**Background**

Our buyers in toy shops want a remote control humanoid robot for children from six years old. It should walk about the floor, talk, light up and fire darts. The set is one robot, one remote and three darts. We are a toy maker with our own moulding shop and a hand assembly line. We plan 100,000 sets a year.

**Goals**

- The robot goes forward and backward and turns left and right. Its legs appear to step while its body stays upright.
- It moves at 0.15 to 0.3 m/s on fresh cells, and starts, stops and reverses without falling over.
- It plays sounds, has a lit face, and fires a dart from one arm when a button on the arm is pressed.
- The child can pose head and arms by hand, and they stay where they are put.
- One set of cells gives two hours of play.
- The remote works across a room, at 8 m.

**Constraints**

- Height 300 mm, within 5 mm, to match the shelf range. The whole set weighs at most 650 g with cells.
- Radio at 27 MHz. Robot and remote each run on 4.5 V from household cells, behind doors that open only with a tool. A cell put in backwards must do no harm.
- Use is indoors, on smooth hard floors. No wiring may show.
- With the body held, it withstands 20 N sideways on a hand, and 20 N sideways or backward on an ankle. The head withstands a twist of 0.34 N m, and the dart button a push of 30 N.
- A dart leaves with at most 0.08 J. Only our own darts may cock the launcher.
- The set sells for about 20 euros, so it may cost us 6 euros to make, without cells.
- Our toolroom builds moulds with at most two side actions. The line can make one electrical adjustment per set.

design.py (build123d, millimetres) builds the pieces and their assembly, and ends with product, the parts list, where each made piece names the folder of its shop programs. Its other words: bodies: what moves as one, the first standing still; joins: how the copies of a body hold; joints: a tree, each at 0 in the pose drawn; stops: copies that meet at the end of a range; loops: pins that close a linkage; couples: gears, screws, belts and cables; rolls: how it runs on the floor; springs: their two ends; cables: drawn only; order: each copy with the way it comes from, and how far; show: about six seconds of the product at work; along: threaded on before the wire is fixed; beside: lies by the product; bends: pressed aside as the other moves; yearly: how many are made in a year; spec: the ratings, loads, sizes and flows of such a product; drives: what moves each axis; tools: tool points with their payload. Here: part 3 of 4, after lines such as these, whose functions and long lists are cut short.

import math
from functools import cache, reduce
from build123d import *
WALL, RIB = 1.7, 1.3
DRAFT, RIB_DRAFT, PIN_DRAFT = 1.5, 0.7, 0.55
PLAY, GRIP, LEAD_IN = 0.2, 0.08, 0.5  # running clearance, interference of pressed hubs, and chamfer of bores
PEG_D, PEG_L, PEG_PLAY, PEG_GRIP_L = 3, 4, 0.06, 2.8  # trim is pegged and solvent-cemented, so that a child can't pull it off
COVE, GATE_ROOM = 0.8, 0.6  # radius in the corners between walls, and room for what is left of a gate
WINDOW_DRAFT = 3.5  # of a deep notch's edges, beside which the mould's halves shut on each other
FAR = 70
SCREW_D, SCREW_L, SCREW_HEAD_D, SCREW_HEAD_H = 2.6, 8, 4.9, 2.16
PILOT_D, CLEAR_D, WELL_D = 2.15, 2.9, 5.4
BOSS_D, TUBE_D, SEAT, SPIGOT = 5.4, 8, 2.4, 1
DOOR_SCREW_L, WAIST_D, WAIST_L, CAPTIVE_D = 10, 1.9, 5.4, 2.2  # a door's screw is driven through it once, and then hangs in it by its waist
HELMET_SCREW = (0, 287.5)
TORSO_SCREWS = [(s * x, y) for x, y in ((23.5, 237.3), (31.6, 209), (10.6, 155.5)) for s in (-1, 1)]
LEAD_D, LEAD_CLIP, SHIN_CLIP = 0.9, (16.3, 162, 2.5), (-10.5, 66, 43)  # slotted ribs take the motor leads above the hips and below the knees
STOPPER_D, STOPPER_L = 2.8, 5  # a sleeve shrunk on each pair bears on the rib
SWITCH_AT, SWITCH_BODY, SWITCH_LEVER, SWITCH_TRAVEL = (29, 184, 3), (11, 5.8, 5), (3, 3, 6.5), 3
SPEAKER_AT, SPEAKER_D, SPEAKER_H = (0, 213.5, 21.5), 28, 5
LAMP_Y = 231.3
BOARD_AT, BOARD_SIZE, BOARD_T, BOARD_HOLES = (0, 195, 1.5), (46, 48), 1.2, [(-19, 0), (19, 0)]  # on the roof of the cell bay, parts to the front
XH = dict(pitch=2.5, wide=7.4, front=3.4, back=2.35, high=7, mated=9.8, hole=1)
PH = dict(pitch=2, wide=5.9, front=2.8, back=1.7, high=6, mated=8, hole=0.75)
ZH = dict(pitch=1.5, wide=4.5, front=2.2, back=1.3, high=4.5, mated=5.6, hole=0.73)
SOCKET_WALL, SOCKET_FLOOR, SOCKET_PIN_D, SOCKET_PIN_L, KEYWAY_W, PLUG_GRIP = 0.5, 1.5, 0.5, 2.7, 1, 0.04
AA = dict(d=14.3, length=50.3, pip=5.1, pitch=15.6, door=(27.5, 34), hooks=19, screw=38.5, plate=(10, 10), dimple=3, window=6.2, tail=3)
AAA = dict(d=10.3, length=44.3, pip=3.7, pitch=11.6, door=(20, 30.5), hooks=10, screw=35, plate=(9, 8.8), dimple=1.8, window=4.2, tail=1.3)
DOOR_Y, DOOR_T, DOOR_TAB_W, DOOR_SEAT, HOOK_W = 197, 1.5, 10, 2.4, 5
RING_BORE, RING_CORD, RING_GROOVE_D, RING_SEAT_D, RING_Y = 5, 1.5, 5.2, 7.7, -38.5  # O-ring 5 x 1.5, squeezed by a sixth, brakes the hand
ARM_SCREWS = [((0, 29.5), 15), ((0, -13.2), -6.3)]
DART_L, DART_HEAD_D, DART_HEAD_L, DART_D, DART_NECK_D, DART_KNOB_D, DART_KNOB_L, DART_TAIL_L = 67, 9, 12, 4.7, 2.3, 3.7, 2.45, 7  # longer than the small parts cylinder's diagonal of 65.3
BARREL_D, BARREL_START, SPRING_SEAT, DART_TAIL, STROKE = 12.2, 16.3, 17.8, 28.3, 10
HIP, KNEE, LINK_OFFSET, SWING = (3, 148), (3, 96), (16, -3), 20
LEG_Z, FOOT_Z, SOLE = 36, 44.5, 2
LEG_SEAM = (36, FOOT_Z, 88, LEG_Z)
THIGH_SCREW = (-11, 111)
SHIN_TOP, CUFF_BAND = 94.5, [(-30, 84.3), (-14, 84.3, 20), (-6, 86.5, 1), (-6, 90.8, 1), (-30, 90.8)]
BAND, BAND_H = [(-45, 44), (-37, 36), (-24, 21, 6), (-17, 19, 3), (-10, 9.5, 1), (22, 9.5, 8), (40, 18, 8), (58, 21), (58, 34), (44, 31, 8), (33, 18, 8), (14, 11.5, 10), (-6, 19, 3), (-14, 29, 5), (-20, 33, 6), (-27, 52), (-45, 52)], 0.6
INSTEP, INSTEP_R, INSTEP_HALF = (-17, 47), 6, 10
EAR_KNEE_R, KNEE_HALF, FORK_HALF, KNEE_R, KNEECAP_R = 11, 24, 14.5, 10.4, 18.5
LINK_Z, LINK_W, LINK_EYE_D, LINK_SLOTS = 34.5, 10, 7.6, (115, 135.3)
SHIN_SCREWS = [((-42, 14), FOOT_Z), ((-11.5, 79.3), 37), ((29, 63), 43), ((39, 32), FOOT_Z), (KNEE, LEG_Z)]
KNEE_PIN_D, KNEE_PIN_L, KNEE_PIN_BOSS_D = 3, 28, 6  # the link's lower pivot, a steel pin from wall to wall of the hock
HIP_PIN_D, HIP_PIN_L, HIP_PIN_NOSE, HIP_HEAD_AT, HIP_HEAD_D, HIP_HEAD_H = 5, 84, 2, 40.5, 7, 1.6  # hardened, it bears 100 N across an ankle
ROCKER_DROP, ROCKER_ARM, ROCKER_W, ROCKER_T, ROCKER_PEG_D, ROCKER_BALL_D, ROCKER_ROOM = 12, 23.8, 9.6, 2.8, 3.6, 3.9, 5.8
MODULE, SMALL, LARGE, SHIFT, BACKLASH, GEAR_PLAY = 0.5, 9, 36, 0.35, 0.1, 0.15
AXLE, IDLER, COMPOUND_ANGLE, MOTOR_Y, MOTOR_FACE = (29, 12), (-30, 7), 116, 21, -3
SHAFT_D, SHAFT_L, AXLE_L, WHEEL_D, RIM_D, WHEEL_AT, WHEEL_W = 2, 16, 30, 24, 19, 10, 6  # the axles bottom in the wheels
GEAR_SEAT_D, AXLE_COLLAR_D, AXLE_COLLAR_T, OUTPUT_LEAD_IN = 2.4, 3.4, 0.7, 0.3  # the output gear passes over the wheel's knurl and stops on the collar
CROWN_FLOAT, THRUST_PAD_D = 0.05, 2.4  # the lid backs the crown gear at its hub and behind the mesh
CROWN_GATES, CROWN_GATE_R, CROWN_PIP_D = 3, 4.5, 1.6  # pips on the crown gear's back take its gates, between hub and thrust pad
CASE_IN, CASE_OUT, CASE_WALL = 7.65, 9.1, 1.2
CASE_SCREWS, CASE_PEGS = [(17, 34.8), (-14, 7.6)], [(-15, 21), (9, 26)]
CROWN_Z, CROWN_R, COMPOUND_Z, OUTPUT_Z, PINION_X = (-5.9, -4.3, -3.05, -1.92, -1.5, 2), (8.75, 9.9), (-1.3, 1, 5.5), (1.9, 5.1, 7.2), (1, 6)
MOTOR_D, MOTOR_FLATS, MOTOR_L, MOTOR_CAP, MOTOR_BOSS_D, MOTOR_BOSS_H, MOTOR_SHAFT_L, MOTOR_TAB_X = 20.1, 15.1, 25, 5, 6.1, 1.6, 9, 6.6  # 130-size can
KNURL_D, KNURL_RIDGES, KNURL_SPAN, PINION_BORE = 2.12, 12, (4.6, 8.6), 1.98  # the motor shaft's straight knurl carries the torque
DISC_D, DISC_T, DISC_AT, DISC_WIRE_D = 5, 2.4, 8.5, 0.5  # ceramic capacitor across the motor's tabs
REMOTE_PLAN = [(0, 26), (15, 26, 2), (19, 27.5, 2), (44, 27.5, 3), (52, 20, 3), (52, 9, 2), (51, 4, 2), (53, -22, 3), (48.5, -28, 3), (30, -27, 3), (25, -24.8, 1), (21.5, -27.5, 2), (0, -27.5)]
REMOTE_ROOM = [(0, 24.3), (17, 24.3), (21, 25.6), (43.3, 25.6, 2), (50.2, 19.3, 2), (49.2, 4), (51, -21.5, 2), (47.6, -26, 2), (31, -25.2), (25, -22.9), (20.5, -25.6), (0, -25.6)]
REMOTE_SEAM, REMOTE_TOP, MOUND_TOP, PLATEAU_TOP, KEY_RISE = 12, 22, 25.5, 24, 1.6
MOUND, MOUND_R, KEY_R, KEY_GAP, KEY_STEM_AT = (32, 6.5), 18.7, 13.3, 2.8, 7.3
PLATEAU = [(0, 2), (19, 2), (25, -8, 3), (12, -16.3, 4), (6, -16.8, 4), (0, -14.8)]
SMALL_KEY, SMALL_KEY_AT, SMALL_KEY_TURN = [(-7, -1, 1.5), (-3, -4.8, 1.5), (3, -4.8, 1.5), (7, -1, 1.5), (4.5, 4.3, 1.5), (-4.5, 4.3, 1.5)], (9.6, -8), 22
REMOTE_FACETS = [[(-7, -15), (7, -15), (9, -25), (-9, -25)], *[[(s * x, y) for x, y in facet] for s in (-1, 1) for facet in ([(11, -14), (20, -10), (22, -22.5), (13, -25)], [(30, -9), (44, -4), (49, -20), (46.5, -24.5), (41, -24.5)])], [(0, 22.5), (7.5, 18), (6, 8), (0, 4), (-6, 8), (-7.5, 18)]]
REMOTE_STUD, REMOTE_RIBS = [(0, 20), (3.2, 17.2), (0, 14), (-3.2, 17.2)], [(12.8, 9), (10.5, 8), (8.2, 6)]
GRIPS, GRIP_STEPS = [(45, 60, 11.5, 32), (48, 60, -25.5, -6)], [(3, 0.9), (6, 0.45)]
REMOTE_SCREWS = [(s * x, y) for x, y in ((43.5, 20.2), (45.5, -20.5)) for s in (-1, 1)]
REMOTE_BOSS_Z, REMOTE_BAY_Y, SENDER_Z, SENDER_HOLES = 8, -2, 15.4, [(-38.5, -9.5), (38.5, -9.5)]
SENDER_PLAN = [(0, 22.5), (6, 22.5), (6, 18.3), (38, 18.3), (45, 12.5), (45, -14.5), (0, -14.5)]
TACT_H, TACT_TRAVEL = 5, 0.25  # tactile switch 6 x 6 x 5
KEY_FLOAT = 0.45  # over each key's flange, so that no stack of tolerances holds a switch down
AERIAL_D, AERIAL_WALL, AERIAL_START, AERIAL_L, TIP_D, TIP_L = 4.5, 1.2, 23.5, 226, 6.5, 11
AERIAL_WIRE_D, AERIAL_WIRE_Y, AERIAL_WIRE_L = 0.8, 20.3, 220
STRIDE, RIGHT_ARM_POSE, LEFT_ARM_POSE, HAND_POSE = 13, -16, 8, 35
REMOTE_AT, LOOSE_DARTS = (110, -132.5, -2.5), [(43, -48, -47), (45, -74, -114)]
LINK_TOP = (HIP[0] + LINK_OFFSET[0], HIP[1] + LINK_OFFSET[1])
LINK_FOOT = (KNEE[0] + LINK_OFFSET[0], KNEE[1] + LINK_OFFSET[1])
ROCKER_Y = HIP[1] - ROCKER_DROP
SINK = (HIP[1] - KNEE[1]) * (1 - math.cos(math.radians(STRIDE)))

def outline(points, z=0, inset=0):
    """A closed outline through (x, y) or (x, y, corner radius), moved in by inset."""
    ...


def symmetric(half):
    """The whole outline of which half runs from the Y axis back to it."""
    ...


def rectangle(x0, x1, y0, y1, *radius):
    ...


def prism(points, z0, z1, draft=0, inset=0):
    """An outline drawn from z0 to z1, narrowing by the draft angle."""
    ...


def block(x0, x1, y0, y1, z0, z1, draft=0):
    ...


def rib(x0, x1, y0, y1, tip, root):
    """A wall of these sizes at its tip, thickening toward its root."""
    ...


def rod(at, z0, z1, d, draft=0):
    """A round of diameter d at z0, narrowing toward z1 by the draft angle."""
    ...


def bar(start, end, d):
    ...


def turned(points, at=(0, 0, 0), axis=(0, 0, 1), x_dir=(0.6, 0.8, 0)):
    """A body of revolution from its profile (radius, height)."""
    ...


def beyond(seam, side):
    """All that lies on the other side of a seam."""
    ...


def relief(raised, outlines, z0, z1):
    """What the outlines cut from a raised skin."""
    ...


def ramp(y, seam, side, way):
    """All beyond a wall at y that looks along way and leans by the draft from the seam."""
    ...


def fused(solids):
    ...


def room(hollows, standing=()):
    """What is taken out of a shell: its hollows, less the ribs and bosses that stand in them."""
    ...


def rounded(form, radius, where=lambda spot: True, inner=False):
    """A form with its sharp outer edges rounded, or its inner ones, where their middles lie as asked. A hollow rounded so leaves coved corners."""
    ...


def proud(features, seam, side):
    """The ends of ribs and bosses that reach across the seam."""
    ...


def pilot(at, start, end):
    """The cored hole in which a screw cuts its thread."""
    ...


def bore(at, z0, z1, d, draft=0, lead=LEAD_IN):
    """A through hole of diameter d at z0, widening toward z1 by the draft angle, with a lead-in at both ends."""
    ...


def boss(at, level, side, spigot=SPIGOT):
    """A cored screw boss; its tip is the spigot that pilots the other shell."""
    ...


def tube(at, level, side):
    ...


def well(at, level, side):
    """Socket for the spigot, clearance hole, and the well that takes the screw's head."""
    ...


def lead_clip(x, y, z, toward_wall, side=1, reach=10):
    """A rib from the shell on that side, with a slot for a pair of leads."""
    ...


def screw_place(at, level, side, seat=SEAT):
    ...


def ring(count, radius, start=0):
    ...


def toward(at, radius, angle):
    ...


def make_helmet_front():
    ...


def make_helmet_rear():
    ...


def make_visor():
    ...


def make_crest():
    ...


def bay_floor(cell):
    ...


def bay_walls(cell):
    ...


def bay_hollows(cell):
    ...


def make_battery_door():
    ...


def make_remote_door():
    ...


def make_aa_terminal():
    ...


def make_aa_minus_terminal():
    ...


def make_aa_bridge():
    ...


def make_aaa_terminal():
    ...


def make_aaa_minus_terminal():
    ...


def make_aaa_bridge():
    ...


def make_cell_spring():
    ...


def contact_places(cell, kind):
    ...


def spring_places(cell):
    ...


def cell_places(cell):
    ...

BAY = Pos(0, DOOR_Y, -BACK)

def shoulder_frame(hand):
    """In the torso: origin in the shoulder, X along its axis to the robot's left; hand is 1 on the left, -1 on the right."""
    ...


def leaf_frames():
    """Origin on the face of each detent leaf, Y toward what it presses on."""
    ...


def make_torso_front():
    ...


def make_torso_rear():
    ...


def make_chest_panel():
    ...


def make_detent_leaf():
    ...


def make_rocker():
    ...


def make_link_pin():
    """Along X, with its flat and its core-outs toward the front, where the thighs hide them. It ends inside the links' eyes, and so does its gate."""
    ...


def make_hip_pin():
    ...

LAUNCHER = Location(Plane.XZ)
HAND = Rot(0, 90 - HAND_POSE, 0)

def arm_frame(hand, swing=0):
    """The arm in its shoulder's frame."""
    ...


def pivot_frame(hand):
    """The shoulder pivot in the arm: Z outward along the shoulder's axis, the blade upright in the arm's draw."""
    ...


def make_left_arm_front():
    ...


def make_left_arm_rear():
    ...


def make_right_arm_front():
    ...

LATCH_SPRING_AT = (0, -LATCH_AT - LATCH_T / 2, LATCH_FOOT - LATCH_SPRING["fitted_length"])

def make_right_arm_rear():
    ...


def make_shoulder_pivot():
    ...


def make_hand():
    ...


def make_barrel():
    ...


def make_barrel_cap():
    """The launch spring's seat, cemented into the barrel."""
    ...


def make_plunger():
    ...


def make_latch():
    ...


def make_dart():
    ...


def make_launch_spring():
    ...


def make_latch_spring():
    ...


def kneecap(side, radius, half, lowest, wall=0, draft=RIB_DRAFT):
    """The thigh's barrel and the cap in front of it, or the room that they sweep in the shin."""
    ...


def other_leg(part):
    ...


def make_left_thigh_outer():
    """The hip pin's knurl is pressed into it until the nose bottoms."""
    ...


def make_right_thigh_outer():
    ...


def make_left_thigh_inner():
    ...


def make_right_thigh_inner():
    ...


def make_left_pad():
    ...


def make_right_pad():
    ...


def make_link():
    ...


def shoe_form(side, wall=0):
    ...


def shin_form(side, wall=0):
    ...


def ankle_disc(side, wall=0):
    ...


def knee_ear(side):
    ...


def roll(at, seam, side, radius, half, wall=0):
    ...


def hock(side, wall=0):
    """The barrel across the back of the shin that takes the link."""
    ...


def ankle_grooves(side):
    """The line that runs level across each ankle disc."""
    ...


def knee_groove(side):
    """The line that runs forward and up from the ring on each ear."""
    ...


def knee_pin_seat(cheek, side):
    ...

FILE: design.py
@cache
def shin_shell(side):
    posts = [(boss if side > 0 else tube)(at, z, side) for at, z in SHIN_SCREWS]
    sockets = [rod(at, FOOT_Z + side * (CASE_OUT + 0.05), FOOT_Z + side * 45, PEG_D + 2.4, -RIB_DRAFT) - rod(at, FOOT_Z + side * CASE_OUT, FOOT_Z + side * 46, PEG_D + 0.15, PIN_DRAFT) for at in CASE_PEGS]  # hold the gear case
    (x, y), cheek = LINK_FOOT, LINK_Z + side * (LINK_W / 2 + PLAY)
    pin_boss = [rod(LINK_FOOT, cheek, LEG_Z + side * 20, KNEE_PIN_BOSS_D, -RIB_DRAFT), rib(x + 2, x + 12, y - RIB / 2, y + RIB / 2, cheek + side, LEG_Z + side * 20)]
    shoe = rounded(shoe_form(side, WALL) - ramp(SOLE + WALL, FOOT_Z, side, -1), COVE, lambda spot: spot.Y < SOLE + 2 * WALL and side * (spot.Z - FOOT_Z) > 1)
    hollows = [shoe, shin_form(side, WALL), ankle_disc(side, WALL), roll(INSTEP, FOOT_Z, side, INSTEP_R, INSTEP_HALF, WALL), hock(side, WALL)]
    hollows += [rod(KNEE, LEG_Z - side * 4, LEG_Z + side * (KNEE_HALF - WALL - 0.3), 2 * (EAR_KNEE_R - WALL), RIB_DRAFT), rod(KNEE, LEG_Z + side * FORK_HALF, LEG_Z - side * 3, 2 * EAR_KNEE_R + 0.2, -WINDOW_DRAFT), kneecap(side, KNEECAP_R + 1.2, FORK_HALF, 199 + SWING + 3, draft=WINDOW_DRAFT)[1]]
    hollows.append(block(LINK_FOOT[0] - 10, LINK_FOOT[0] + 3.8, LINK_FOOT[1] - LINK_EYE_D / 2 - 0.4, 105, LINK_Z + side * (LINK_W / 2 + 0.2), LEG_Z - side * 2, -WINDOW_DRAFT))
    windows = [block(x - half, x + half, -2, SOLE + 4, FOOT_Z - side, FOOT_Z + side * (WHEEL_AT + WHEEL_W + 1), WINDOW_DRAFT) for (x, _), half in ((AXLE, 10.8), (IDLER, 8.2))]  # for the wheels
    with BuildPart() as shell:
        add(shoe_form(side))
        add(relief(shoe_form(side, -BAND_H), [BAND], FOOT_Z - side * 2, FOOT_Z + side * 40))
        add(relief(shin_form(side, -BAND_H), [CUFF_BAND], LEG_Z - side * 2, LEG_Z + side * 40))
        add([shin_form(side), ankle_disc(side), knee_ear(side), roll(INSTEP, FOOT_Z, side, INSTEP_R, INSTEP_HALF), hock(side)])
        add([beyond(LEG_SEAM, side), ramp(SOLE, FOOT_Z, side, -1)], mode=Mode.SUBTRACT)
        add(room(hollows, [*posts, *sockets, *pin_boss] + [lead_clip(*SHIN_CLIP, -1)] * (side > 0)), mode=Mode.SUBTRACT)
        add(proud(posts[:-1], LEG_SEAM, side) + [rod(KNEE, LEG_Z - SPIGOT, LEG_Z + 20, BOSS_D, -RIB_DRAFT) - pilot(KNEE, LEG_Z - SPIGOT - 0.5, FAR) if side > 0 else rod(KNEE, LEG_Z, LEG_Z - 20, TUBE_D, -RIB_DRAFT)])
        add(windows + ankle_grooves(side) + [knee_groove(side), knee_pin_seat(cheek, side)] + [well(at, z, side) for at, z in SHIN_SCREWS] * (side < 0), mode=Mode.SUBTRACT)
    return shell.part


def make_left_shin_outer():
    return shin_shell(1)


def make_left_shin_inner():
    return shin_shell(-1)


def make_right_shin_outer():
    return other_leg(shin_shell(1))


def make_right_shin_inner():
    return other_leg(shin_shell(-1))


# ---------------------------------------------------------------- foot drive, the same in both feet

CENTRES = MODULE * (SMALL + LARGE) / 2
COMPOUND = toward(AXLE, CENTRES, COMPOUND_ANGLE)
CROWN_ANGLE = 180 + math.degrees(math.asin((COMPOUND[1] - MOTOR_Y) / CENTRES))
CROWN = toward(COMPOUND, CENTRES, CROWN_ANGLE)
PRESSURE = math.radians(20)


def half_tooth(teeth, radius):
    """Half the angle that an involute tooth takes up at a radius."""
    involute, base = lambda a: math.tan(a) - a, MODULE * teeth / 2 * math.cos(PRESSURE)
    thick = MODULE * (math.pi / 2 + 2 * SHIFT * (1 if teeth == SMALL else -1) * math.tan(PRESSURE)) - BACKLASH / 2
    return thick / (MODULE * teeth) + involute(PRESSURE) - involute(math.acos(min(base / radius, 1)))

def toothed(teeth, first, z0, z1):
    """A spur gear with a tooth at the angle first."""
    pitch = MODULE * (teeth / 2 + SHIFT * (1 if teeth == SMALL else -1))
    root, tip = pitch - 1.25 * MODULE, pitch + MODULE * (0.9 if teeth == SMALL else 1)
    start = max(root, MODULE * teeth / 2 * math.cos(PRESSURE))
    spot = lambda k, r, s: (*toward((0, 0), r, first + 360 * k / teeth + s * math.degrees(half_tooth(teeth, r))), z0)
    edges = []
    for k in range(teeth):
        edges += [Edge.make_three_point_arc(*[spot(k, r, s) for r in (start, (start + tip) / 2, tip)]) for s in (-1, 1)] + [Edge.make_line(spot(k, tip, -1), spot(k, tip, 1))]
        floor = [spot(k, start, 1), *[spot(k, root, 1), spot(k + 1, root, -1)] * (start > root), spot(k + 1, start, -1)]
        edges += map(Edge.make_line, floor, floor[1:])
    return Solid.extrude(Face(Wire(edges)), (0, 0, z1 - z0))


def make_pinion():
    with BuildPart() as pinion:
        add(toothed(SMALL, -90, *PINION_X))
        add(turned([(0, 0), (SHAFT_D / 2 + 0.25, PINION_X[0]), (PINION_BORE / 2, PINION_X[0] + 0.4), (PINION_BORE / 2, 7), (0, 7)]), mode=Mode.SUBTRACT)
    return pinion.part


def crown_tooth(radius):
    """The section of a face-gear tooth where the pinion rolls on it at that radius."""
    rolling = radius * SMALL / LARGE
    slope = math.tan(math.acos(MODULE * SMALL / 2 * math.cos(PRESSURE) / rolling))
    half = lambda z: math.pi * radius / LARGE - rolling * half_tooth(SMALL, rolling) - BACKLASH - (z + rolling) * slope
    return Plane.YZ * outline([(s * half(z), z) for s, z in ((-1, CROWN_Z[2] - 0.1), (1, CROWN_Z[2] - 0.1), (1, CROWN_Z[3]), (-1, CROWN_Z[3]))], radius)


def make_crown_gear():
    hub, web, root, _, shoulder, top = CROWN_Z
    tooth = Solid.make_loft([crown_tooth(CROWN_R[0]), crown_tooth(CROWN_R[1] - 0.08)], ruled=True)
    with BuildPart() as gear:
        add(turned([(0, hub), (2.4, hub), (2.4, web), (CROWN_R[1], web), (CROWN_R[1], root), (3, root), (3, shoulder), (0, shoulder)]))
        add([Rot(0, 0, 360 * (k + 0.5) / LARGE) * tooth for k in range(LARGE)] + [toothed(SMALL, CROWN_ANGLE + 180, shoulder, top)])
        add([rod(at, web, hub, CROWN_PIP_D, DRAFT) for at in ring(CROWN_GATES, CROWN_GATE_R)])
        add(rod((0, 0), -8, 8, SHAFT_D + GEAR_PLAY), mode=Mode.SUBTRACT)
    return gear.part


def make_compound_gear():
    low, step, top = COMPOUND_Z
    with BuildPart() as gear:
        add([toothed(LARGE, CROWN_ANGLE + 180 / LARGE, low, step), toothed(SMALL, COMPOUND_ANGLE + 180, step, top)])
        add(rod((0, 0), -8, 8, SHAFT_D + GEAR_PLAY), mode=Mode.SUBTRACT)
    return gear.part


def make_output_gear():
    low, step, top = OUTPUT_Z
    with BuildPart() as gear:
        add([toothed(LARGE, COMPOUND_ANGLE + 180 / LARGE, low, step), rod((0, 0), step, top, 5.4)])
        add(bore((0, 0), low, top, GEAR_SEAT_D - GRIP, lead=OUTPUT_LEAD_IN), mode=Mode.SUBTRACT)
    return gear.part


def case_form(side, wall):
    """The gear case round motor and gears: wall 0 is the room inside."""
    z1, back, half = side * (CASE_OUT if wall else CASE_IN), MOTOR_FACE - MOTOR_L - 0.1, MOTOR_D / 2 + 0.2
    z0, gear = -side * (not wall), MODULE * (LARGE + 2 - 2 * SHIFT) / 2 + 0.5
    lumps = [rod(at, z0, z1, 2 * (r + wall), RIB_DRAFT) for at, r in ((AXLE, gear), (COMPOUND, gear), (CROWN, CROWN_R[1] + 0.6))]
    trough = lambda x0, x1: block(x0, x1, MOTOR_Y - half - wall, MOTOR_Y + half + wall, z0, z1, RIB_DRAFT)
    train = rounded(fused([*lumps, trough(back - wall if wall else MOTOR_FACE + 1.5, CROWN[0])]), COVE + CASE_WALL - wall, inner=True)
    if wall:
        return [rounded(train, COVE + wall, lambda spot: side * spot.Z > CASE_IN)]
    return [rounded(hollow, COVE, lambda spot: side * spot.Z > 0) for hollow in (train, trough(back - 0.1, MOTOR_FACE + 0.15))]


def gear_case(side):
    bearings = [(CROWN, CROWN_Z[-1] + PLAY), (COMPOUND, COMPOUND_Z[-1] + PLAY)] if side > 0 else [(CROWN, CROWN_Z[0] - CROWN_FLOAT), (COMPOUND, CROWN_Z[0] - PLAY)]
    thrust_pad = [rod((CROWN[0] - CROWN_R[0], MOTOR_Y), CROWN_Z[1] - CROWN_FLOAT, -10, THRUST_PAD_D, -RIB_DRAFT)] * (side < 0)
    lugs = [rod(at, 0, side * (CASE_OUT if side > 0 else SEAT), BOSS_D + 0.6, RIB_DRAFT) for at in CASE_SCREWS]
    nose = prism([(IDLER[0] - 2.2, IDLER[1] - 2.2, 2), (IDLER[0] + 2.2, IDLER[1] - 2.2, 2), (IDLER[0] + 2.2, MOTOR_Y - MOTOR_D / 2 - 0.6), (IDLER[0] + 0.8, MOTOR_Y - MOTOR_D / 2 - 0.6), (IDLER[0] - 2.2, IDLER[1] + 2, 1)], 0, side * CASE_OUT, RIB_DRAFT)
    back = MOTOR_FACE - MOTOR_L
    with BuildPart() as case:
        add([*case_form(side, CASE_WALL), *lugs, nose])
        add([rod(at, side * CASE_IN, side * (WHEEL_AT - PLAY), d) for at, d in ((AXLE, 5), (IDLER, 4))] + [rod(at, side * CASE_IN, side * (CASE_OUT + 2.8), PEG_D) for at in CASE_PEGS])
        add(room(case_form(side, 0), [rod(at, z, side * 10, 4.2, -RIB_DRAFT) for at, z in bearings] + thrust_pad), mode=Mode.SUBTRACT)
        add([rod(at, 0, side * (SHAFT_L / 2 + 0.1), SHAFT_D + 0.04) for at, _ in bearings] + [rod(at, side * WHEEL_AT, -side, SHAFT_D + PLAY, -PIN_DRAFT) for at in (AXLE, IDLER)], mode=Mode.SUBTRACT)
        add([bar((back - 3, MOTOR_Y, 0), (0, MOTOR_Y, 0), MOTOR_BOSS_D + 0.04), block(back - 3, back + 1, MOTOR_Y - 8.5, MOTOR_Y + 8.5, -side, side * 1.8)], mode=Mode.SUBTRACT)
        add([pilot(at, -0.5, 12) if side > 0 else rod(at, 1, -12, CLEAR_D) for at in CASE_SCREWS] + [rod(at, -SEAT, -12, WELL_D - 0.2, -RIB_DRAFT) for at in CASE_SCREWS] * (side < 0), mode=Mode.SUBTRACT)
    return case.part


def make_gear_case():
    return gear_case(1)


def make_gear_case_lid():
    return gear_case(-1)


def axle_profile(driven):
    r, half, seat, collar, (low, _, top) = SHAFT_D / 2, AXLE_L / 2, GEAR_SEAT_D / 2, AXLE_COLLAR_D / 2, OUTPUT_Z
    middle = [(r, low - AXLE_COLLAR_T), (collar, low - AXLE_COLLAR_T), (collar, low), (seat, low), (seat, top - LEAD_IN), (r, top)] * driven
    return [(0, -half), (r - 0.2, -half), (r, 0.35 - half), *middle, (r, half - 0.35), (r - 0.2, half), (0, half)]


def make_axle():
    with BuildPart() as axle:
        add(turned(axle_profile(driven=True)))
    return axle.part


def make_idler_axle():
    with BuildPart() as axle:
        add(turned(axle_profile(driven=False)))
    return axle.part


def wheel(d, flange):
    r, seat, floor = d / 2, (SHAFT_D - GRIP) / 2, AXLE_L / 2 - WHEEL_AT
    rim = [(r + flange, 0), (r + flange, 1), (r, 1)] if flange else [(r - 0.4, 0), (r, 0.5)]
    with BuildPart() as hub:
        add(turned([(seat + 0.3, 0), *rim, (r - 0.06, WHEEL_W - 0.4), (r - 0.45, WHEEL_W), (r - 1.3, WHEEL_W), (r - 1.4, 1.5), (2.6, 1.5), (2.5, WHEEL_W), (0, WHEEL_W), (0, floor), (seat, floor), (seat, 0.4)]))
    return hub.part


def make_wheel():
    return wheel(RIM_D, 1.2)


def make_idler():
    return wheel(2 * IDLER[1], 0)


def make_tyre():
    seat, r = RIM_D / 2 - 0.25, WHEEL_D / 2
    with BuildPart() as tyre:
        add(turned([(seat, 1), (r - 0.4, 1), (r - 0.03, 1.4), (r, 3.5), (r - 0.03, WHEEL_W - 0.4), (r - 0.4, WHEEL_W), (seat - 0.06, WHEEL_W)]))
    return tyre.part


# ---------------------------------------------------------------- remote

REMOTE_BAY = Pos(0, REMOTE_BAY_Y) * Rot(0, 0, 90)
PAD_KEYS = [Pos(s * MOUND[0], MOUND[1]) * Rot(0, 0, turn) for s, turn in ((-1, 0), (-1, 180), (1, 90), (1, 270))]  # forward, back, left, right
SMALL_KEYS = [Pos(s * SMALL_KEY_AT[0], SMALL_KEY_AT[1]) * Rot(0, 0, s * SMALL_KEY_TURN) for s in (-1, 1)]  # sound, demonstration
KEY_SPOTS = [tuple((place * Pos(0, KEY_STEM_AT)).position)[:2] for place in PAD_KEYS] + [tuple(place.position)[:2] for place in SMALL_KEYS]
KEY_FOOT = SENDER_Z + BOARD_T + TACT_H


def pad_key_form(z0, z1, draft=0, inset=0):
    return rod((0, 0), z0, z1, 2 * (KEY_R - inset), draft) & block(-KEY_R + 1 + inset, KEY_R - 1 - inset, KEY_GAP + inset, 20, z0, z1, draft)


def small_key_form(z0, z1, draft=0, inset=0):
    return prism(SMALL_KEY, z0, z1, draft, inset)


def key(form, face, stem):
    under = face - WALL - KEY_FLOAT
    with BuildPart() as cap:
        add([form(under - 1, under, inset=-0.9), form(under - 0.5, face + KEY_RISE, DRAFT)])
        chamfer(cap.faces().sort_by(Axis.Z)[-1].edges(), 0.5)
        add(room([form(under - 2, face + KEY_RISE - 1.4, DRAFT, 1.2)], [rod(stem, KEY_FOOT, 40, 2.8, -RIB_DRAFT)]), mode=Mode.SUBTRACT)
        add(rod(stem, KEY_FOOT, face, 2.8, -RIB_DRAFT))
    return cap.part


def make_pad_key():
    return key(pad_key_form, MOUND_TOP, (0, KEY_STEM_AT))


def make_small_key():
    return key(small_key_form, PLATEAU_TOP, (0, 0))


def remote_wall(side, face):
    """One half of the housing from the seam to its face, with its stepped corner grips and the collar that holds the aerial."""
    plan, edge, back = symmetric(REMOTE_PLAN), face - side * 1.5, REMOTE_PLAN[0][1]
    lean = abs(edge - REMOTE_SEAM) * math.tan(math.radians(DRAFT))
    collar = turned([(0, -1), (AERIAL_D / 2 + 1.5, -1), (AERIAL_D / 2 + 1.5, 2), (AERIAL_D / 2 - 0.3, 2.7), (0, 2.7)], (0, back, REMOTE_SEAM), (0, 1, 0), (0.6, 0, -0.8 * side)) - beyond(REMOTE_SEAM, side)
    steps = [(REMOTE_SEAM + side * high, rise, rectangle(*sorted((s * x0, s * x1)), y0, y1)) for high, rise in GRIP_STEPS for x0, x1, y0, y1 in GRIPS for s in (-1, 1)]
    grips = [prism(plan, REMOTE_SEAM, z, DRAFT, -rise) & prism(patch, REMOTE_SEAM, z + side, DRAFT, -rise) for z, rise, patch in steps]
    return [prism(plan, REMOTE_SEAM, edge, DRAFT), prism(plan, edge, face, 35, lean), collar, *grips]


def aerial_seat():
    return bar((0, AERIAL_START - 1, REMOTE_SEAM), (0, 35, REMOTE_SEAM), AERIAL_D + 0.06)


def make_remote_top():
    bosses = [boss(at, REMOTE_BOSS_Z, 1) for at in REMOTE_SCREWS]
    mound = lambda s, wall: turned([(0, REMOTE_TOP - 1.6 - 2 * wall), (MOUND_R - wall * 1.3, REMOTE_TOP - 1.6 - 2 * wall), (MOUND_R - 1.3 - wall, MOUND_TOP - wall, *[1.5] * (not wall)), (0, MOUND_TOP - wall)], (s * MOUND[0], MOUND[1], 0))
    plateau = lambda wall: prism(symmetric(PLATEAU), REMOTE_TOP - 1 - wall, PLATEAU_TOP - wall, 10, wall * 0.6 - 0.5)
    with BuildPart() as top:
        add(remote_wall(1, REMOTE_TOP))
        add([mound(-1, 0), mound(1, 0), plateau(0)] + [prism(facet, REMOTE_TOP - 0.2, REMOTE_TOP + 0.7, 40) for facet in REMOTE_FACETS])
        add([prism(REMOTE_STUD, REMOTE_TOP + 0.5, REMOTE_TOP + 1.3, 40)] + [block(-long / 2, long / 2, y - 0.8, y + 0.8, REMOTE_TOP + 0.5, REMOTE_TOP + 1.1, 30) for y, long in REMOTE_RIBS])
        add(room([rounded(prism(symmetric(REMOTE_ROOM), REMOTE_SEAM - 1, REMOTE_TOP - WALL, DRAFT), COVE, lambda spot: spot.Z > REMOTE_TOP - WALL - 1), mound(-1, WALL), mound(1, WALL), plateau(WALL)], bosses), mode=Mode.SUBTRACT)
        add(proud(bosses, REMOTE_SEAM, 1))
        add([place * pad_key_form(MOUND_TOP - WALL - 0.02, 30, inset=-PLAY) for place in PAD_KEYS] + [place * small_key_form(PLATEAU_TOP - WALL - 0.02, 30, inset=-PLAY) for place in SMALL_KEYS] + [aerial_seat()], mode=Mode.SUBTRACT)
    return top.part


def make_remote_bottom():
    walls = [REMOTE_BAY * wall for wall in bay_walls(AAA)]
    posts = [boss(at, SENDER_Z, -1, 0) for at in SENDER_HOLES]
    roof = bay_floor(AAA) + RIB
    with BuildPart() as bottom:
        add(remote_wall(-1, 0))
        add(room([rounded(prism(symmetric(REMOTE_ROOM), REMOTE_SEAM + 1, WALL, DRAFT), COVE, lambda spot: spot.Z < WALL + 1)], [*walls, *posts, *[tube(at, REMOTE_BOSS_Z, -1) for at in REMOTE_SCREWS]]), mode=Mode.SUBTRACT)
        add(proud([walls[0], walls[-1], *posts], REMOTE_SEAM, -1))
        add([block(x - RIB / 2, x + RIB / 2, -13, 14, roof - 0.5, SENDER_Z) for x in (-22, 0, 22)])  # carry the board under the keys
        add([well(at, REMOTE_BOSS_Z, -1) for at in REMOTE_SCREWS] + [aerial_seat()], mode=Mode.SUBTRACT)
        add(REMOTE_BAY * fused(bay_hollows(AAA)), mode=Mode.SUBTRACT)
    return bottom.part


def make_aerial_sleeve():
    with BuildPart() as sleeve:
        Cylinder(AERIAL_D / 2, AERIAL_L, align=(Align.CENTER, Align.CENTER, Align.MIN))
        Cylinder(AERIAL_D / 2 - AERIAL_WALL, AERIAL_L, align=(Align.CENTER, Align.CENTER, Align.MIN), mode=Mode.SUBTRACT)
    return sleeve.part


def make_aerial_tip():
    seat, r = (AERIAL_D + PEG_PLAY) / 2, TIP_D / 2
    with BuildPart() as tip:
        add(turned([(seat + 0.15, 3 - TIP_L), (r + 0.15, 3 - TIP_L), (r, 3, 2.8), (0, 3), (0, 0), (seat, 0), (seat, -PEG_GRIP_L)]))
    return tip.part


AERIAL_BEND_R, AERIAL_WIRE_TOP = 1.5, SENDER_Z + BOARD_T + 1


def make_aerial_wire():
    with BuildPart() as wire:
        with BuildLine(Plane.YZ) as path:
            FilletPolyline((AERIAL_WIRE_Y, AERIAL_WIRE_TOP), (AERIAL_WIRE_Y, REMOTE_SEAM), (AERIAL_WIRE_Y + AERIAL_WIRE_L, REMOTE_SEAM), radius=AERIAL_BEND_R)
        with BuildSketch(Plane.XY.offset(AERIAL_WIRE_TOP)):
            with Locations((0, AERIAL_WIRE_Y)):
                Circle(AERIAL_WIRE_D / 2)
        sweep(path=path.line)
    return wire.part


# ---------------------------------------------------------------- boards

RECEIVER_PLAN = rectangle(-BOARD_SIZE[0] / 2, BOARD_SIZE[0] / 2, -BOARD_SIZE[1] / 2, BOARD_SIZE[1] / 2)
WIRE_HOLE_D = 1
RECEIVER_AERIAL, SENDER_AERIAL = (-20.5, 21.5), (0, AERIAL_WIRE_Y)
# Each socket's series, and the middle between its pins; cells and switch each have a series of their own, so that their leads can't be swapped. The sender's hangs under the board
RECEIVER_SOCKETS = {"cells": (XH, (18.2, 11)), "switch": (PH, (18.5, -8)), "left": (ZH, (15.5, -19)), "right": (ZH, (-15.5, -19)), "speaker": (ZH, (15, 21.3)), "lamp": (ZH, (8, 21.3))}
SENDER_SOCKET = (ZH, (-40.5, 6.5))


def socket_pins(series, at=(0, 0)):
    return [(at[0] + s * series["pitch"] / 2, at[1]) for s in (-1, 1)]


def bare_board(plan, holes, aerial, sockets):
    with BuildPart() as board:
        add(prism(plan, 0, BOARD_T))
        with Locations(*[(*at, BOARD_T) for at in holes]):
            Hole(CLEAR_D / 2)
        with Locations((*aerial, BOARD_T)):
            Hole(WIRE_HOLE_D / 2)
        for series, at in sockets:
            with Locations(*[(*pin, BOARD_T) for pin in socket_pins(series, at)]):
                Hole(series["hole"] / 2)
    return board.part


def make_receiver_board():
    return bare_board(RECEIVER_PLAN, BOARD_HOLES, RECEIVER_AERIAL, RECEIVER_SOCKETS.values())


def make_sender_board():
    return bare_board(symmetric(SENDER_PLAN), SENDER_HOLES, SENDER_AERIAL, [SENDER_SOCKET])


# ---------------------------------------------------------------- bought parts

def pan_head_screw(shank):
    head = SCREW_HEAD_D / 2
    with BuildPart() as screw:
        add(turned([*shank, (head, 0), (head, 1.25), (1.65, SCREW_HEAD_H), (0, SCREW_HEAD_H)]))
        with Locations((0, 0, SCREW_HEAD_H)):
            Box(2.6, 0.6, 2.2, mode=Mode.SUBTRACT)
            Box(0.6, 2.6, 2.2, mode=Mode.SUBTRACT)
    return screw.part


def make_screw():
    r = SCREW_D / 2
    return pan_head_screw([(0, -SCREW_L), (0.25, -SCREW_L), (r, 0.8 * SCREW_D - SCREW_L), (r, 0)])


def make_door_screw():
    r, waist = SCREW_D / 2, WAIST_D / 2
    return pan_head_screw([(0, -DOOR_SCREW_L), (waist, -DOOR_SCREW_L), (r, 0.6 - DOOR_SCREW_L), (r, -WAIST_L), (waist, -WAIST_L), (waist, 0)])


def plug_nose(series, grip=0):
    """What goes into the socket: the housing, and its key in the socket's front wall."""
    wall = SOCKET_WALL - grip / 2
    x, front, back = series["wide"] / 2 - wall, wall - series["front"], series["back"] - wall
    return prism(symmetric([(0, back), (x, back), (x, front), (KEYWAY_W / 2, front), (KEYWAY_W / 2, -series["front"]), (0, -series["front"])]), SOCKET_FLOOR, series["high"])


def header(series):
    with BuildPart() as socket:
        add(block(-series["wide"] / 2, series["wide"] / 2, -series["front"], series["back"], 0, series["high"]))
        add(plug_nose(series), mode=Mode.SUBTRACT)
        add([rod(at, 0, -SOCKET_PIN_L, SOCKET_PIN_D) for at in socket_pins(series)])
    return socket.part


def housing(series):
    with BuildPart() as plug:
        add([plug_nose(series, PLUG_GRIP), block(-series["wide"] / 2, series["wide"] / 2, -series["front"], series["back"], series["high"], series["mated"])])
    return plug.part


def make_xh_socket():
    return header(XH)


def make_xh_plug():
    return housing(XH)


def make_ph_socket():
    return header(PH)


def make_ph_plug():
    return housing(PH)


def make_zh_socket():
    return header(ZH)


def make_zh_plug():
    return housing(ZH)


def make_motor_capacitor():
    """In the motor's frame, with its legs on the inner faces of the tabs."""
    centre, tab = -MOTOR_L - DISC_AT, MOTOR_TAB_X - 0.2 - DISC_WIRE_D / 2
    with BuildPart() as capacitor:
        add(turned([(0, -DISC_T / 2), (DISC_D / 2, -DISC_T / 2, 1), (DISC_D / 2, DISC_T / 2, 1), (0, DISC_T / 2)], (0, 0, centre), (0, 1, 0), (0, 0, 1)))
        for s in (-1, 1):
            with BuildLine(Plane.XZ) as leg:
                FilletPolyline((0.5 * s, centre + 1), (s * tab, centre + 3.5), (s * tab, -MOTOR_L - 1), radius=1)
            with BuildSketch(Plane.XY.offset(-MOTOR_L - 1)):
                with Locations((s * tab, 0)):
                    Circle(DISC_WIRE_D / 2)
            sweep(path=leg.line)
    return capacitor.part


def make_knee_pin():
    with BuildPart() as pin:
        Cylinder(KNEE_PIN_D / 2, KNEE_PIN_L, align=(Align.CENTER, Align.CENTER, Align.MIN))
        chamfer(pin.edges().filter_by(GeomType.CIRCLE), 0.3)
    return pin.part


def make_o_ring():
    with BuildPart() as o_ring:
        Torus((RING_BORE + RING_CORD) / 2, RING_CORD / 2)
    return o_ring.part


def make_lead_sleeve():
    with BuildPart() as sleeve:
        Cylinder(STOPPER_D / 2, STOPPER_L, align=(Align.CENTER, Align.CENTER, Align.MIN))
        Cylinder(LEAD_D + 0.05, STOPPER_L, align=(Align.CENTER, Align.CENTER, Align.MIN), mode=Mode.SUBTRACT)
    return sleeve.part


def make_gear_shaft():
    with BuildPart() as shaft:
        Cylinder(SHAFT_D / 2, SHAFT_L, align=(Align.CENTER, Align.CENTER, Align.MIN))
        chamfer(shaft.edges().filter_by(GeomType.CIRCLE), 0.2)
    return shaft.part


def cell_can(cell):
    r, top = cell["d"] / 2, cell["length"] - 1.2
    with BuildPart() as can:
        add(turned([(0, 0), (r - 0.4, 0), (r, 0.5), (r, top - 0.5), (r - 0.4, top), (cell["pip"] / 2, top), (cell["pip"] / 2, cell["length"]), (0, cell["length"])]))
    return can.part


def make_aa_cell():
    return cell_can(AA)


def make_aaa_cell():
    return cell_can(AAA)


def make_lamp():
    with BuildPart() as lamp:
        add(turned([(0, 0), (2.9, 0), (2.9, 1), (2.5, 1), (2.5, 6.1), (0, 6.1)]))
        with Locations((0, 0, 6.1)):
            Sphere(2.5)
        with Locations((-1.25, 0, -2), (1.25, 0, -2)):
            Box(0.5, 0.5, 4)
    return lamp.part


def motor_can(d, top, length):
    return rod((0, 0), top, top - length, d) & block(-d, d, (MOTOR_D - MOTOR_FLATS - d) / 2, (d + MOTOR_FLATS - MOTOR_D) / 2, top, top - length)


def make_motor():
    with BuildPart() as motor:
        add(motor_can(MOTOR_D, 0, MOTOR_L - MOTOR_CAP))
        fillet(motor.faces().sort_by(Axis.Z)[-1].edges(), 0.9)
        add([motor_can(MOTOR_D - 1, MOTOR_CAP - MOTOR_L, MOTOR_CAP), rod((0, 0), -MOTOR_L - 1.5, MOTOR_BOSS_H, MOTOR_BOSS_D)])
        Cylinder(SHAFT_D / 2 + 0.02, 2 * MOTOR_BOSS_H + 2, mode=Mode.SUBTRACT)
        with Locations((-MOTOR_TAB_X, 0, -MOTOR_L - 1.5), (MOTOR_TAB_X, 0, -MOTOR_L - 1.5)):
            Box(0.4, 2, 3)
    return motor.part


def make_motor_shaft():
    with BuildPart() as shaft:
        add(rod((0, 0), -MOTOR_BOSS_H - 0.9, MOTOR_SHAFT_L, SHAFT_D))
        chamfer(shaft.edges().group_by(Axis.Z)[-1], 0.2)
        add(prism([p for pair in zip(ring(KNURL_RIDGES, KNURL_D / 2), ring(KNURL_RIDGES, SHAFT_D - KNURL_D / 2, 180 / KNURL_RIDGES)) for p in pair], *KNURL_SPAN))
    return shaft.part


def make_speaker():
    r = SPEAKER_D / 2
    with BuildPart() as speaker:
        add(turned([(0, -0.8), (4.8, -1.8), (r - 2.8, -0.4), (r - 2, -0.4), (r - 2, 0), (r, 0), (r, -1.1), (r - 2.3, -1.1), (r - 2.6, -3.1), (6.75, -3.1), (6.75, -SPEAKER_H, 0.5), (0, -SPEAKER_H)]))
        add(block(-2.5, 2.5, -10.7, -7, -3, -3.9))  # solder tags
    return speaker.part


def make_switch_body():
    long, wide, high = SWITCH_BODY
    with BuildPart() as switch:
        Box(long, wide, high, align=(Align.CENTER, Align.CENTER, Align.MIN))
        with Locations((0, 0, high)):
            Box(SWITCH_LEVER[0] + SWITCH_TRAVEL + 0.1, SWITCH_LEVER[1] + 0.2, 3, mode=Mode.SUBTRACT)
        with Locations((-3, 0, -1.4), (0, 0, -1.4), (3, 0, -1.4)):
            Box(0.5, 1.4, 3)
    return switch.part


def make_switch_lever():
    with BuildPart() as lever:
        with Locations((-SWITCH_TRAVEL / 2, 0, SWITCH_BODY[2] - 1.45)):
            Box(*SWITCH_LEVER[:2], SWITCH_LEVER[2] + 1.45, align=(Align.CENTER, Align.CENTER, Align.MIN))
        chamfer(lever.faces().sort_by(Axis.Z)[-1].edges(), 0.3)
    return lever.part


def make_key_switch():
    with BuildPart() as switch:
        Box(6, 6, 3.5, align=(Align.CENTER, Align.CENTER, Align.MIN))
        with Locations((0, 0, 3.5)):
            Cylinder(1.85, 2.6, mode=Mode.SUBTRACT)
        with Locations((0, -2.25, 0.15), (0, 2.25, 0.15)):
            Box(9, 0.7, 0.3)
    return switch.part


def make_key_switch_button():
    with BuildPart() as button:
        add(rod((0, 0), 2.7, TACT_H, 3.5))
        chamfer(button.faces().sort_by(Axis.Z)[-1].edges(), 0.15)
    return button.part


# ---------------------------------------------------------------- places; the first of two copies is the left one

HANDS = (1, -1)
SIDE = {1: "left", -1: "right"}
UPRIGHT = Pos(0, 0, -SINK)
TORSO, LEGS = UPRIGHT * Location(Plane.XZ), UPRIGHT * Location(Plane.YZ)
REMOTE = Pos(*REMOTE_AT[:2]) * Rot(0, 0, REMOTE_AT[2])


def frame(origin, x_dir, z_dir):
    return Location(Plane(origin, x_dir=x_dir, z_dir=z_dir))


def swung(at, hand):
    return LEGS * Pos(*at) * Rot(0, 0, hand * STRIDE) * Pos(-at[0], -at[1])


def rocker_turn(swing):
    return math.degrees(math.asin(ROCKER_DROP * math.tan(math.radians(swing)) / ROCKER_ARM))


def lying(x, y, heading):
    tilt = math.atan((DART_HEAD_D - DART_KNOB_D) / 2 / (DART_L - DART_HEAD_L + 0.6 - 1.3))
    return Pos(x, y, DART_KNOB_D / 2 - 1.3 * math.sin(tilt)) * Rot(0, 0, heading - 90) * Rot(math.degrees(tilt) - 90, 0, 0)


THIGH = {hand: swung(HIP, hand) for hand in HANDS}
LINK = {hand: swung(LINK_TOP, hand) * Pos(0, 0, hand * LINK_Z) for hand in HANDS}
FOOT = {hand: LEGS * Pos(hand * (HIP[1] - KNEE[1]) * math.sin(math.radians(STRIDE)), SINK) for hand in HANDS}
DRIVE = {hand: FOOT[hand] * Pos(0, 0, hand * FOOT_Z) for hand in HANDS}
PINION = {hand: DRIVE[hand] * frame((0, MOTOR_Y, 0), (0, 1, 0), (1, 0, 0)) for hand in HANDS}
MOTOR = {hand: PINION[hand] * Pos(0, 0, MOTOR_FACE) for hand in HANDS}
SHOULDER_AT = {hand: TORSO * shoulder_frame(hand) for hand in HANDS}
ARM = {hand: SHOULDER_AT[hand] * arm_frame(hand, swing) for hand, swing in zip(HANDS, (LEFT_ARM_POSE, RIGHT_ARM_POSE))}
BARREL = ARM[-1] * LAUNCHER
ROCKER = TORSO * frame((0, ROCKER_Y, -HIP[0]), (1, 0, 0), (0, 1, 0)) * Rot(0, 0, rocker_turn(STRIDE))
SWITCH = TORSO * frame(SWITCH_AT, (0, 1, 0), (1, 0, 0))
LAMP = TORSO * frame((0, LAMP_Y, 0), (1, 0, 0), (0, 1, 0))
SPEAKER, RECEIVER, SENDER = TORSO * Pos(*SPEAKER_AT), TORSO * Pos(*BOARD_AT), REMOTE * Pos(0, 0, SENDER_Z)
AERIAL = REMOTE * frame((0, AERIAL_START, REMOTE_SEAM), (1, 0, 0), (0, 1, 0))
AA_BAY, AAA_BAY = TORSO * BAY, REMOTE * REMOTE_BAY
STOPPERS = [TORSO * frame((hand * LEAD_CLIP[0], LEAD_CLIP[1] + 0.72, LEAD_CLIP[2]), (1, 0, 0), (0, 1, 0)) for hand in HANDS]
STOPPERS += [FOOT[hand] * frame((SHIN_CLIP[0], SHIN_CLIP[1] - 0.72, hand * SHIN_CLIP[2]), (1, 0, 0), (0, -1, 0)) for hand in HANDS]
SOCKETS = {name: (series, RECEIVER * Pos(*at, BOARD_T)) for name, (series, at) in RECEIVER_SOCKETS.items()} | {"remote": (ZH, SENDER * Pos(*SENDER_SOCKET[1]) * Rot(180, 0, 0))}
ZH_PLACES = [place for series, place in SOCKETS.values() if series is ZH]
BAYS = ((AA_BAY, AA), (AAA_BAY, AAA))
KEY_SWITCHES = [SENDER * Pos(*at, BOARD_T) for at in KEY_SPOTS]


def on_axles(at):
    return [DRIVE[hand] * Pos(*at) * Rot(turn, 0, 0) * Pos(0, 0, WHEEL_AT) for hand in HANDS for turn in (0, 180)]


SCREWS = {
    "helmet": [TORSO * screw_place(HELMET_SCREW, 0, -1)],
    "torso": [TORSO * screw_place(at, 0, -1) for at in TORSO_SCREWS],
    "receiver": [RECEIVER * screw_place(at, BOARD_T, 1, 0) for at in BOARD_HOLES],
    **{f"{SIDE[hand]} arm": [ARM[hand] * screw_place(at, z, -1) for at, z in ARM_SCREWS] for hand in HANDS},
    **{f"{SIDE[hand]} thigh": [THIGH[hand] * screw_place(THIGH_SCREW, hand * LEG_Z, -hand)] for hand in HANDS},
    **{f"{SIDE[hand]} shin": [FOOT[hand] * screw_place(at, hand * z, -hand) for at, z in SHIN_SCREWS] for hand in HANDS},
    **{f"{SIDE[hand]} gear case": [DRIVE[hand] * screw_place(at, 0, -1) for at in CASE_SCREWS] for hand in HANDS},
    "remote": [REMOTE * screw_place(at, REMOTE_BOSS_Z, -1) for at in REMOTE_SCREWS],
    "sender": [SENDER * screw_place(at, BOARD_T, 1, 0) for at in SENDER_HOLES],
}

if __name__ == "__main__":
    leaf, pivot, link, dart, screw = make_detent_leaf(), make_shoulder_pivot(), make_link(), make_dart(), make_screw()
    case, lid, motor, motor_shaft, gear_shaft, axle = make_gear_case(), make_gear_case_lid(), make_motor(), make_motor_shaft(), make_gear_shaft(), make_axle()
    pinion, crown_gear, compound_gear, output_gear = make_pinion(), make_crown_gear(), make_compound_gear(), make_output_gear()
    drive_wheel, tyre, idler, idler_axle, knee_pin = make_wheel(), make_tyre(), make_idler(), make_idler_axle(), make_knee_pin()
    aa_cell, aa_bridge, aaa_cell, aaa_bridge = make_aa_cell(), make_aa_bridge(), make_aaa_cell(), make_aaa_bridge()
    cell_spring, door_screw, lead_sleeve, capacitor = make_cell_spring(), make_door_screw(), make_lead_sleeve(), make_motor_capacitor()
    zh_socket, zh_plug = make_zh_socket(), make_zh_plug()
    pad_key, small_key, key_switch, key_button = make_pad_key(), make_small_key(), make_key_switch(), make_key_switch_button()
    assembly = Compound(children=[
        TORSO * make_torso_rear(),  # Torso rear-1
        TORSO * make_torso_front(),  # Torso front-1

        TORSO * make_chest_panel(),  # Chest panel-1
        AA_BAY * make_battery_door(),  # Battery door-1
        AA_BAY * contact_places(AA, "plus")[0] * make_aa_terminal(),  # AA terminal-1
        AA_BAY * contact_places(AA, "minus")[0] * make_aa_minus_terminal(),  # AA minus terminal-1
        *[AA_BAY * place * aa_bridge for place in contact_places(AA, "bridge")],  # AA bridge
        *[AA_BAY * place * aa_cell for place in cell_places(AA)],  # AA cell
        RECEIVER * make_receiver_board(),  # Receiver board-1
        SPEAKER * make_speaker(),  # Speaker-1
        LAMP * make_lamp(),  # LED-1
        SWITCH * make_switch_body(),  # Power switch-1
        SWITCH * make_switch_lever(),  # Power switch lever-1
        *[TORSO * place * frame((0, 0, 0), (0, 0, 1), (0, 1, 0)) * leaf for place in leaf_frames()],  # Detent leaf
        TORSO * make_helmet_front(),  # Helmet front-1
        TORSO * make_helmet_rear(),  # Helmet rear-1
        TORSO * make_visor(),  # Visor-1
        UPRIGHT * make_crest(),  # Crest-1
        *[ARM[hand] * pivot_frame(hand) * pivot for hand in HANDS],  # Shoulder pivot
        ARM[1] * make_left_arm_front(),  # Left arm front-1
        ARM[1] * make_left_arm_rear(),  # Left arm rear-1
        ARM[1] * HAND * make_hand(),  # Hand-1
        ARM[1] * Pos(0, RING_Y) * Rot(90, 0, 0) * make_o_ring(),  # O-ring-1
        ARM[-1] * make_right_arm_front(),  # Right arm front-1
        ARM[-1] * make_right_arm_rear(),  # Right arm rear-1
        BARREL * make_barrel(),  # Barrel-1
        BARREL * make_barrel_cap(),  # Barrel cap-1
        BARREL * make_plunger(),  # Plunger-1
        BARREL * Pos(0, 0, SPRING_SEAT) * make_launch_spring(),  # Launch spring-1
        ARM[-1] * make_latch(),  # Latch-1
        ARM[-1] * Pos(*LATCH_SPRING_AT) * make_latch_spring(),  # Latch spring-1
        BARREL * Pos(0, 0, DART_TAIL) * dart,  # Dart-1
        lying(*LOOSE_DARTS[0]) * dart,  # Dart-2
        lying(*LOOSE_DARTS[1]) * dart,  # Dart-3
        ROCKER * make_rocker(),  # Rocker-1
        THIGH[1] * Pos(*HIP, -HIP_HEAD_AT) * Rot(180, 0, 0) * make_hip_pin(),  # Hip pin-1
        TORSO * Pos(0, LINK_TOP[1], -LINK_TOP[0]) * make_link_pin(),  # Link pin-1
        *[FOOT[hand] * Pos(*LINK_FOOT, hand * LEG_Z - KNEE_PIN_L / 2) * knee_pin for hand in HANDS],  # Knee pin
        *[LINK[hand] * link for hand in HANDS],  # Link
        THIGH[1] * make_left_thigh_outer(),  # Left thigh outer-1
        THIGH[1] * make_left_thigh_inner(),  # Left thigh inner-1
        THIGH[1] * make_left_pad(),  # Left pad-1
        THIGH[-1] * make_right_thigh_outer(),  # Right thigh outer-1
        THIGH[-1] * make_right_thigh_inner(),  # Right thigh inner-1
        THIGH[-1] * make_right_pad(),  # Right pad-1
        FOOT[1] * make_left_shin_outer(),  # Left shin outer-1
        FOOT[1] * make_left_shin_inner(),  # Left shin inner-1
        FOOT[-1] * make_right_shin_outer(),  # Right shin outer-1
        FOOT[-1] * make_right_shin_inner(),  # Right shin inner-1
        *[DRIVE[hand] * case for hand in HANDS],  # Gear case
        *[DRIVE[hand] * lid for hand in HANDS],  # Gear case lid
        *[MOTOR[hand] * motor for hand in HANDS],  # Motor
        *[MOTOR[hand] * motor_shaft for hand in HANDS],  # Motor shaft
        *[MOTOR[hand] * capacitor for hand in HANDS],  # Motor capacitor
        *[PINION[hand] * pinion for hand in HANDS],  # Pinion
        *[DRIVE[hand] * Pos(*CROWN) * crown_gear for hand in HANDS],  # Crown gear
        *[DRIVE[hand] * Pos(*COMPOUND) * compound_gear for hand in HANDS],  # Compound gear
        *[DRIVE[hand] * Pos(*AXLE) * output_gear for hand in HANDS],  # Output gear
        *[DRIVE[hand] * Pos(*at, -SHAFT_L / 2) * gear_shaft for hand in HANDS for at in (CROWN, COMPOUND)],  # Gear shaft
        *[DRIVE[hand] * Pos(*AXLE) * axle for hand in HANDS],  # Axle
        *[DRIVE[hand] * Pos(*IDLER) * idler_axle for hand in HANDS],  # Idler axle
        *[place * drive_wheel for place in on_axles(AXLE)],  # Wheel
        *[place * tyre for place in on_axles(AXLE)],  # Tyre
        *[place * idler for place in on_axles(IDLER)],  # Idler
        *[place * lead_sleeve for place in STOPPERS],  # Lead sleeve
        REMOTE * make_remote_bottom(),  # Remote bottom-1
        REMOTE * make_remote_top(),  # Remote top-1
        AAA_BAY * make_remote_door(),  # Remote door-1
        AAA_BAY * contact_places(AAA, "plus")[0] * make_aaa_terminal(),  # AAA terminal-1
        AAA_BAY * contact_places(AAA, "minus")[0] * make_aaa_minus_terminal(),  # AAA minus terminal-1
        *[AAA_BAY * place * aaa_bridge for place in contact_places(AAA, "bridge")],  # AAA bridge
        *[AAA_BAY * place * aaa_cell for place in cell_places(AAA)],  # AAA cell
        SENDER * make_sender_board(),  # Sender board-1
        *[place * key_switch for place in KEY_SWITCHES],  # Key switch
        *[place * key_button for place in KEY_SWITCHES],  # Key switch button
        *[REMOTE * place * pad_key for place in PAD_KEYS],  # Pad key
        *[REMOTE * place * small_key for place in SMALL_KEYS],  # Small key
        REMOTE * make_aerial_wire(),  # Aerial wire-1
        AERIAL * make_aerial_sleeve(),  # Aerial sleeve-1
        AERIAL * Pos(0, 0, AERIAL_L) * make_aerial_tip(),  # Aerial tip-1
        SOCKETS["cells"][1] * make_xh_socket(),  # XH socket-1
        SOCKETS["cells"][1] * make_xh_plug(),  # XH plug-1
        SOCKETS["switch"][1] * make_ph_socket(),  # PH socket-1
        SOCKETS["switch"][1] * make_ph_plug(),  # PH plug-1
        *[place * zh_socket for place in ZH_PLACES],  # ZH socket
        *[place * zh_plug for place in ZH_PLACES],  # ZH plug
        *[bay * place * cell_spring for bay, cell in BAYS for place in spring_places(cell)],  # Cell spring
        *[bay * screw_place((0, -cell["screw"]), DOOR_SEAT, -1, 0) * door_screw for bay, cell in BAYS],  # Door screw
        *[place * screw for places in SCREWS.values() for place in places],  # Screw
    ])


# ---------------------------------------------------------------- the product's data

def spot(place, x=0, y=0, z=0):
    return [round(v, 4) for v in (place * Pos(x, y, z)).position]


def way(place, x=0, y=0, z=0):
    return [round(v, 6) for v in ((place * Pos(x, y, z)).position - place.position).normalized()]


def copies(name, *numbers):
    return [f"{name}-{number}" for number in numbers]


def screws(group):
    owners = [name for name, places in SCREWS.items() for _ in places]
    return [f"Screw-{k}" for k, owner in enumerate(owners, 1) if owner == group]


def connectors(part, *names):
    """The copies of the sockets or plugs of these leads."""
    every = {name: f"{label} {part}-{k}" for label, wanted in (("XH", XH), ("PH", PH), ("ZH", ZH)) for k, name in enumerate((name for name, (series, _) in SOCKETS.items() if series is wanted), 1)}
    return [every[name] for name in names]


def made(material, finish, *names, **more):
    return {name: {"folder": name.lower().replace(" ", "_"), "material": material, "finish": finish, **more} for name in names}


def hinge(name, on, moves, at, axis=(1, 0, 0), **more):
    return {"name": name, "type": "hinge", "on": on, "moves": moves, "at": at, "axis": list(axis), **more}


def slide(name, on, moves, at, axis, travel, **more):
    return {"name": name, "type": "slide", "on": on, "moves": moves, "at": at, "axis": axis, "range": [0, travel], **more}


def put(names, place=None, x=0, y=0, z=0, travel=60, **more):
    step = {"put": [names] if isinstance(names, str) else names}
    return {**step, "from": way(place, x, y, z), "travel": travel, **more} if place else step


def built(name, steps, *how, **more):
    return [{"group": name, "steps": steps}, put(f"@{name}", *how, **more)]


def lead(colour, *stations):
    """An insulated 28 AWG wire through stations (body, place, points)."""
    return {"d": LEAD_D, "finish": f"{colour} plastic", "through": [[owner, spot(place, *point)] for owner, place, points in stations for point in points]}


WHITE, BLACK, BLUE = "#f3f1f4 plastic", "#1b1b1e plastic", "#1f7ad6 plastic"
POM, BASE, TRAIN = "acetal (POM)", "left foot", LARGE // SMALL
NUMBER = {1: 1, -1: 2}
KEYS = dict(zip(("forward key", "back key", "left key", "right key", "sound key", "demonstration key"), copies("Pad key", 1, 2, 3, 4) + copies("Small key", 1, 2)))


def leg_bodies(hand):
    side, k = SIDE[hand], NUMBER[hand]
    name, pair = side.capitalize(), (2 * k - 1, 2 * k)
    return {
        f"{side} foot": [f"{name} shin outer-1", f"{name} shin inner-1", f"Gear case-{k}", f"Gear case lid-{k}", f"Motor-{k}", f"Motor capacitor-{k}", f"Knee pin-{k}", f"Lead sleeve-{k + 2}", *copies("Gear shaft", *pair), *screws(f"{side} shin"), *screws(f"{side} gear case")],
        f"{side} thigh": [f"{name} thigh outer-1", f"{name} thigh inner-1", f"{name} pad-1", *screws(f"{side} thigh")] + ["Hip pin-1"] * (hand > 0),
        f"{side} link": [f"Link-{k}"],
        f"{side} wheels": [f"Axle-{k}", f"Output gear-{k}", *copies("Wheel", *pair), *copies("Tyre", *pair)],
        f"{side} idlers": [f"Idler axle-{k}", *copies("Idler", *pair)],
        f"{side} compound gear": [f"Compound gear-{k}"],
        f"{side} crown gear": [f"Crown gear-{k}"],
        f"{side} rotor": [f"Motor shaft-{k}", f"Pinion-{k}"],
    }


def drive_joints(hand):
    side, place = SIDE[hand], DRIVE[hand]
    turning = [hinge(f"{side} {name}", f"{side} foot", f"{side} {name}", spot(place, *at)) for name, at in (("wheels", AXLE), ("idlers", IDLER), ("compound gear", COMPOUND), ("crown gear", CROWN))]
    return turning + [hinge(f"{side} rotor", f"{side} foot", f"{side} rotor", spot(PINION[hand]), (0, 1, 0))]


def drive_couples(hand):
    side, k = SIDE[hand], NUMBER[hand]
    stages = (("compound gear", "wheels", "Compound gear", "Output gear"), ("crown gear", "compound gear", "Crown gear", "Compound gear"), ("rotor", "crown gear", "Pinion", "Crown gear"))
    return [{"follows": f"{side} {fast}", "drive": f"{side} {slow}", "ratio": -TRAIN, "between": [f"{small}-{k}", f"{large}-{k}"]} for fast, slow, small, large in stages]


def drive_joins(hand):
    k = NUMBER[hand]
    pressed = [(f"Pinion-{k}", f"Motor shaft-{k}"), (f"Output gear-{k}", f"Axle-{k}")]
    for n in (2 * k - 1, 2 * k):
        pressed += [(f"Wheel-{n}", f"Axle-{k}"), (f"Tyre-{n}", f"Wheel-{n}"), (f"Idler-{n}", f"Idler axle-{k}")]
    return [[*pair, "press"] for pair in pressed] + [[f"Motor capacitor-{k}", f"Motor-{k}", "solder"]]
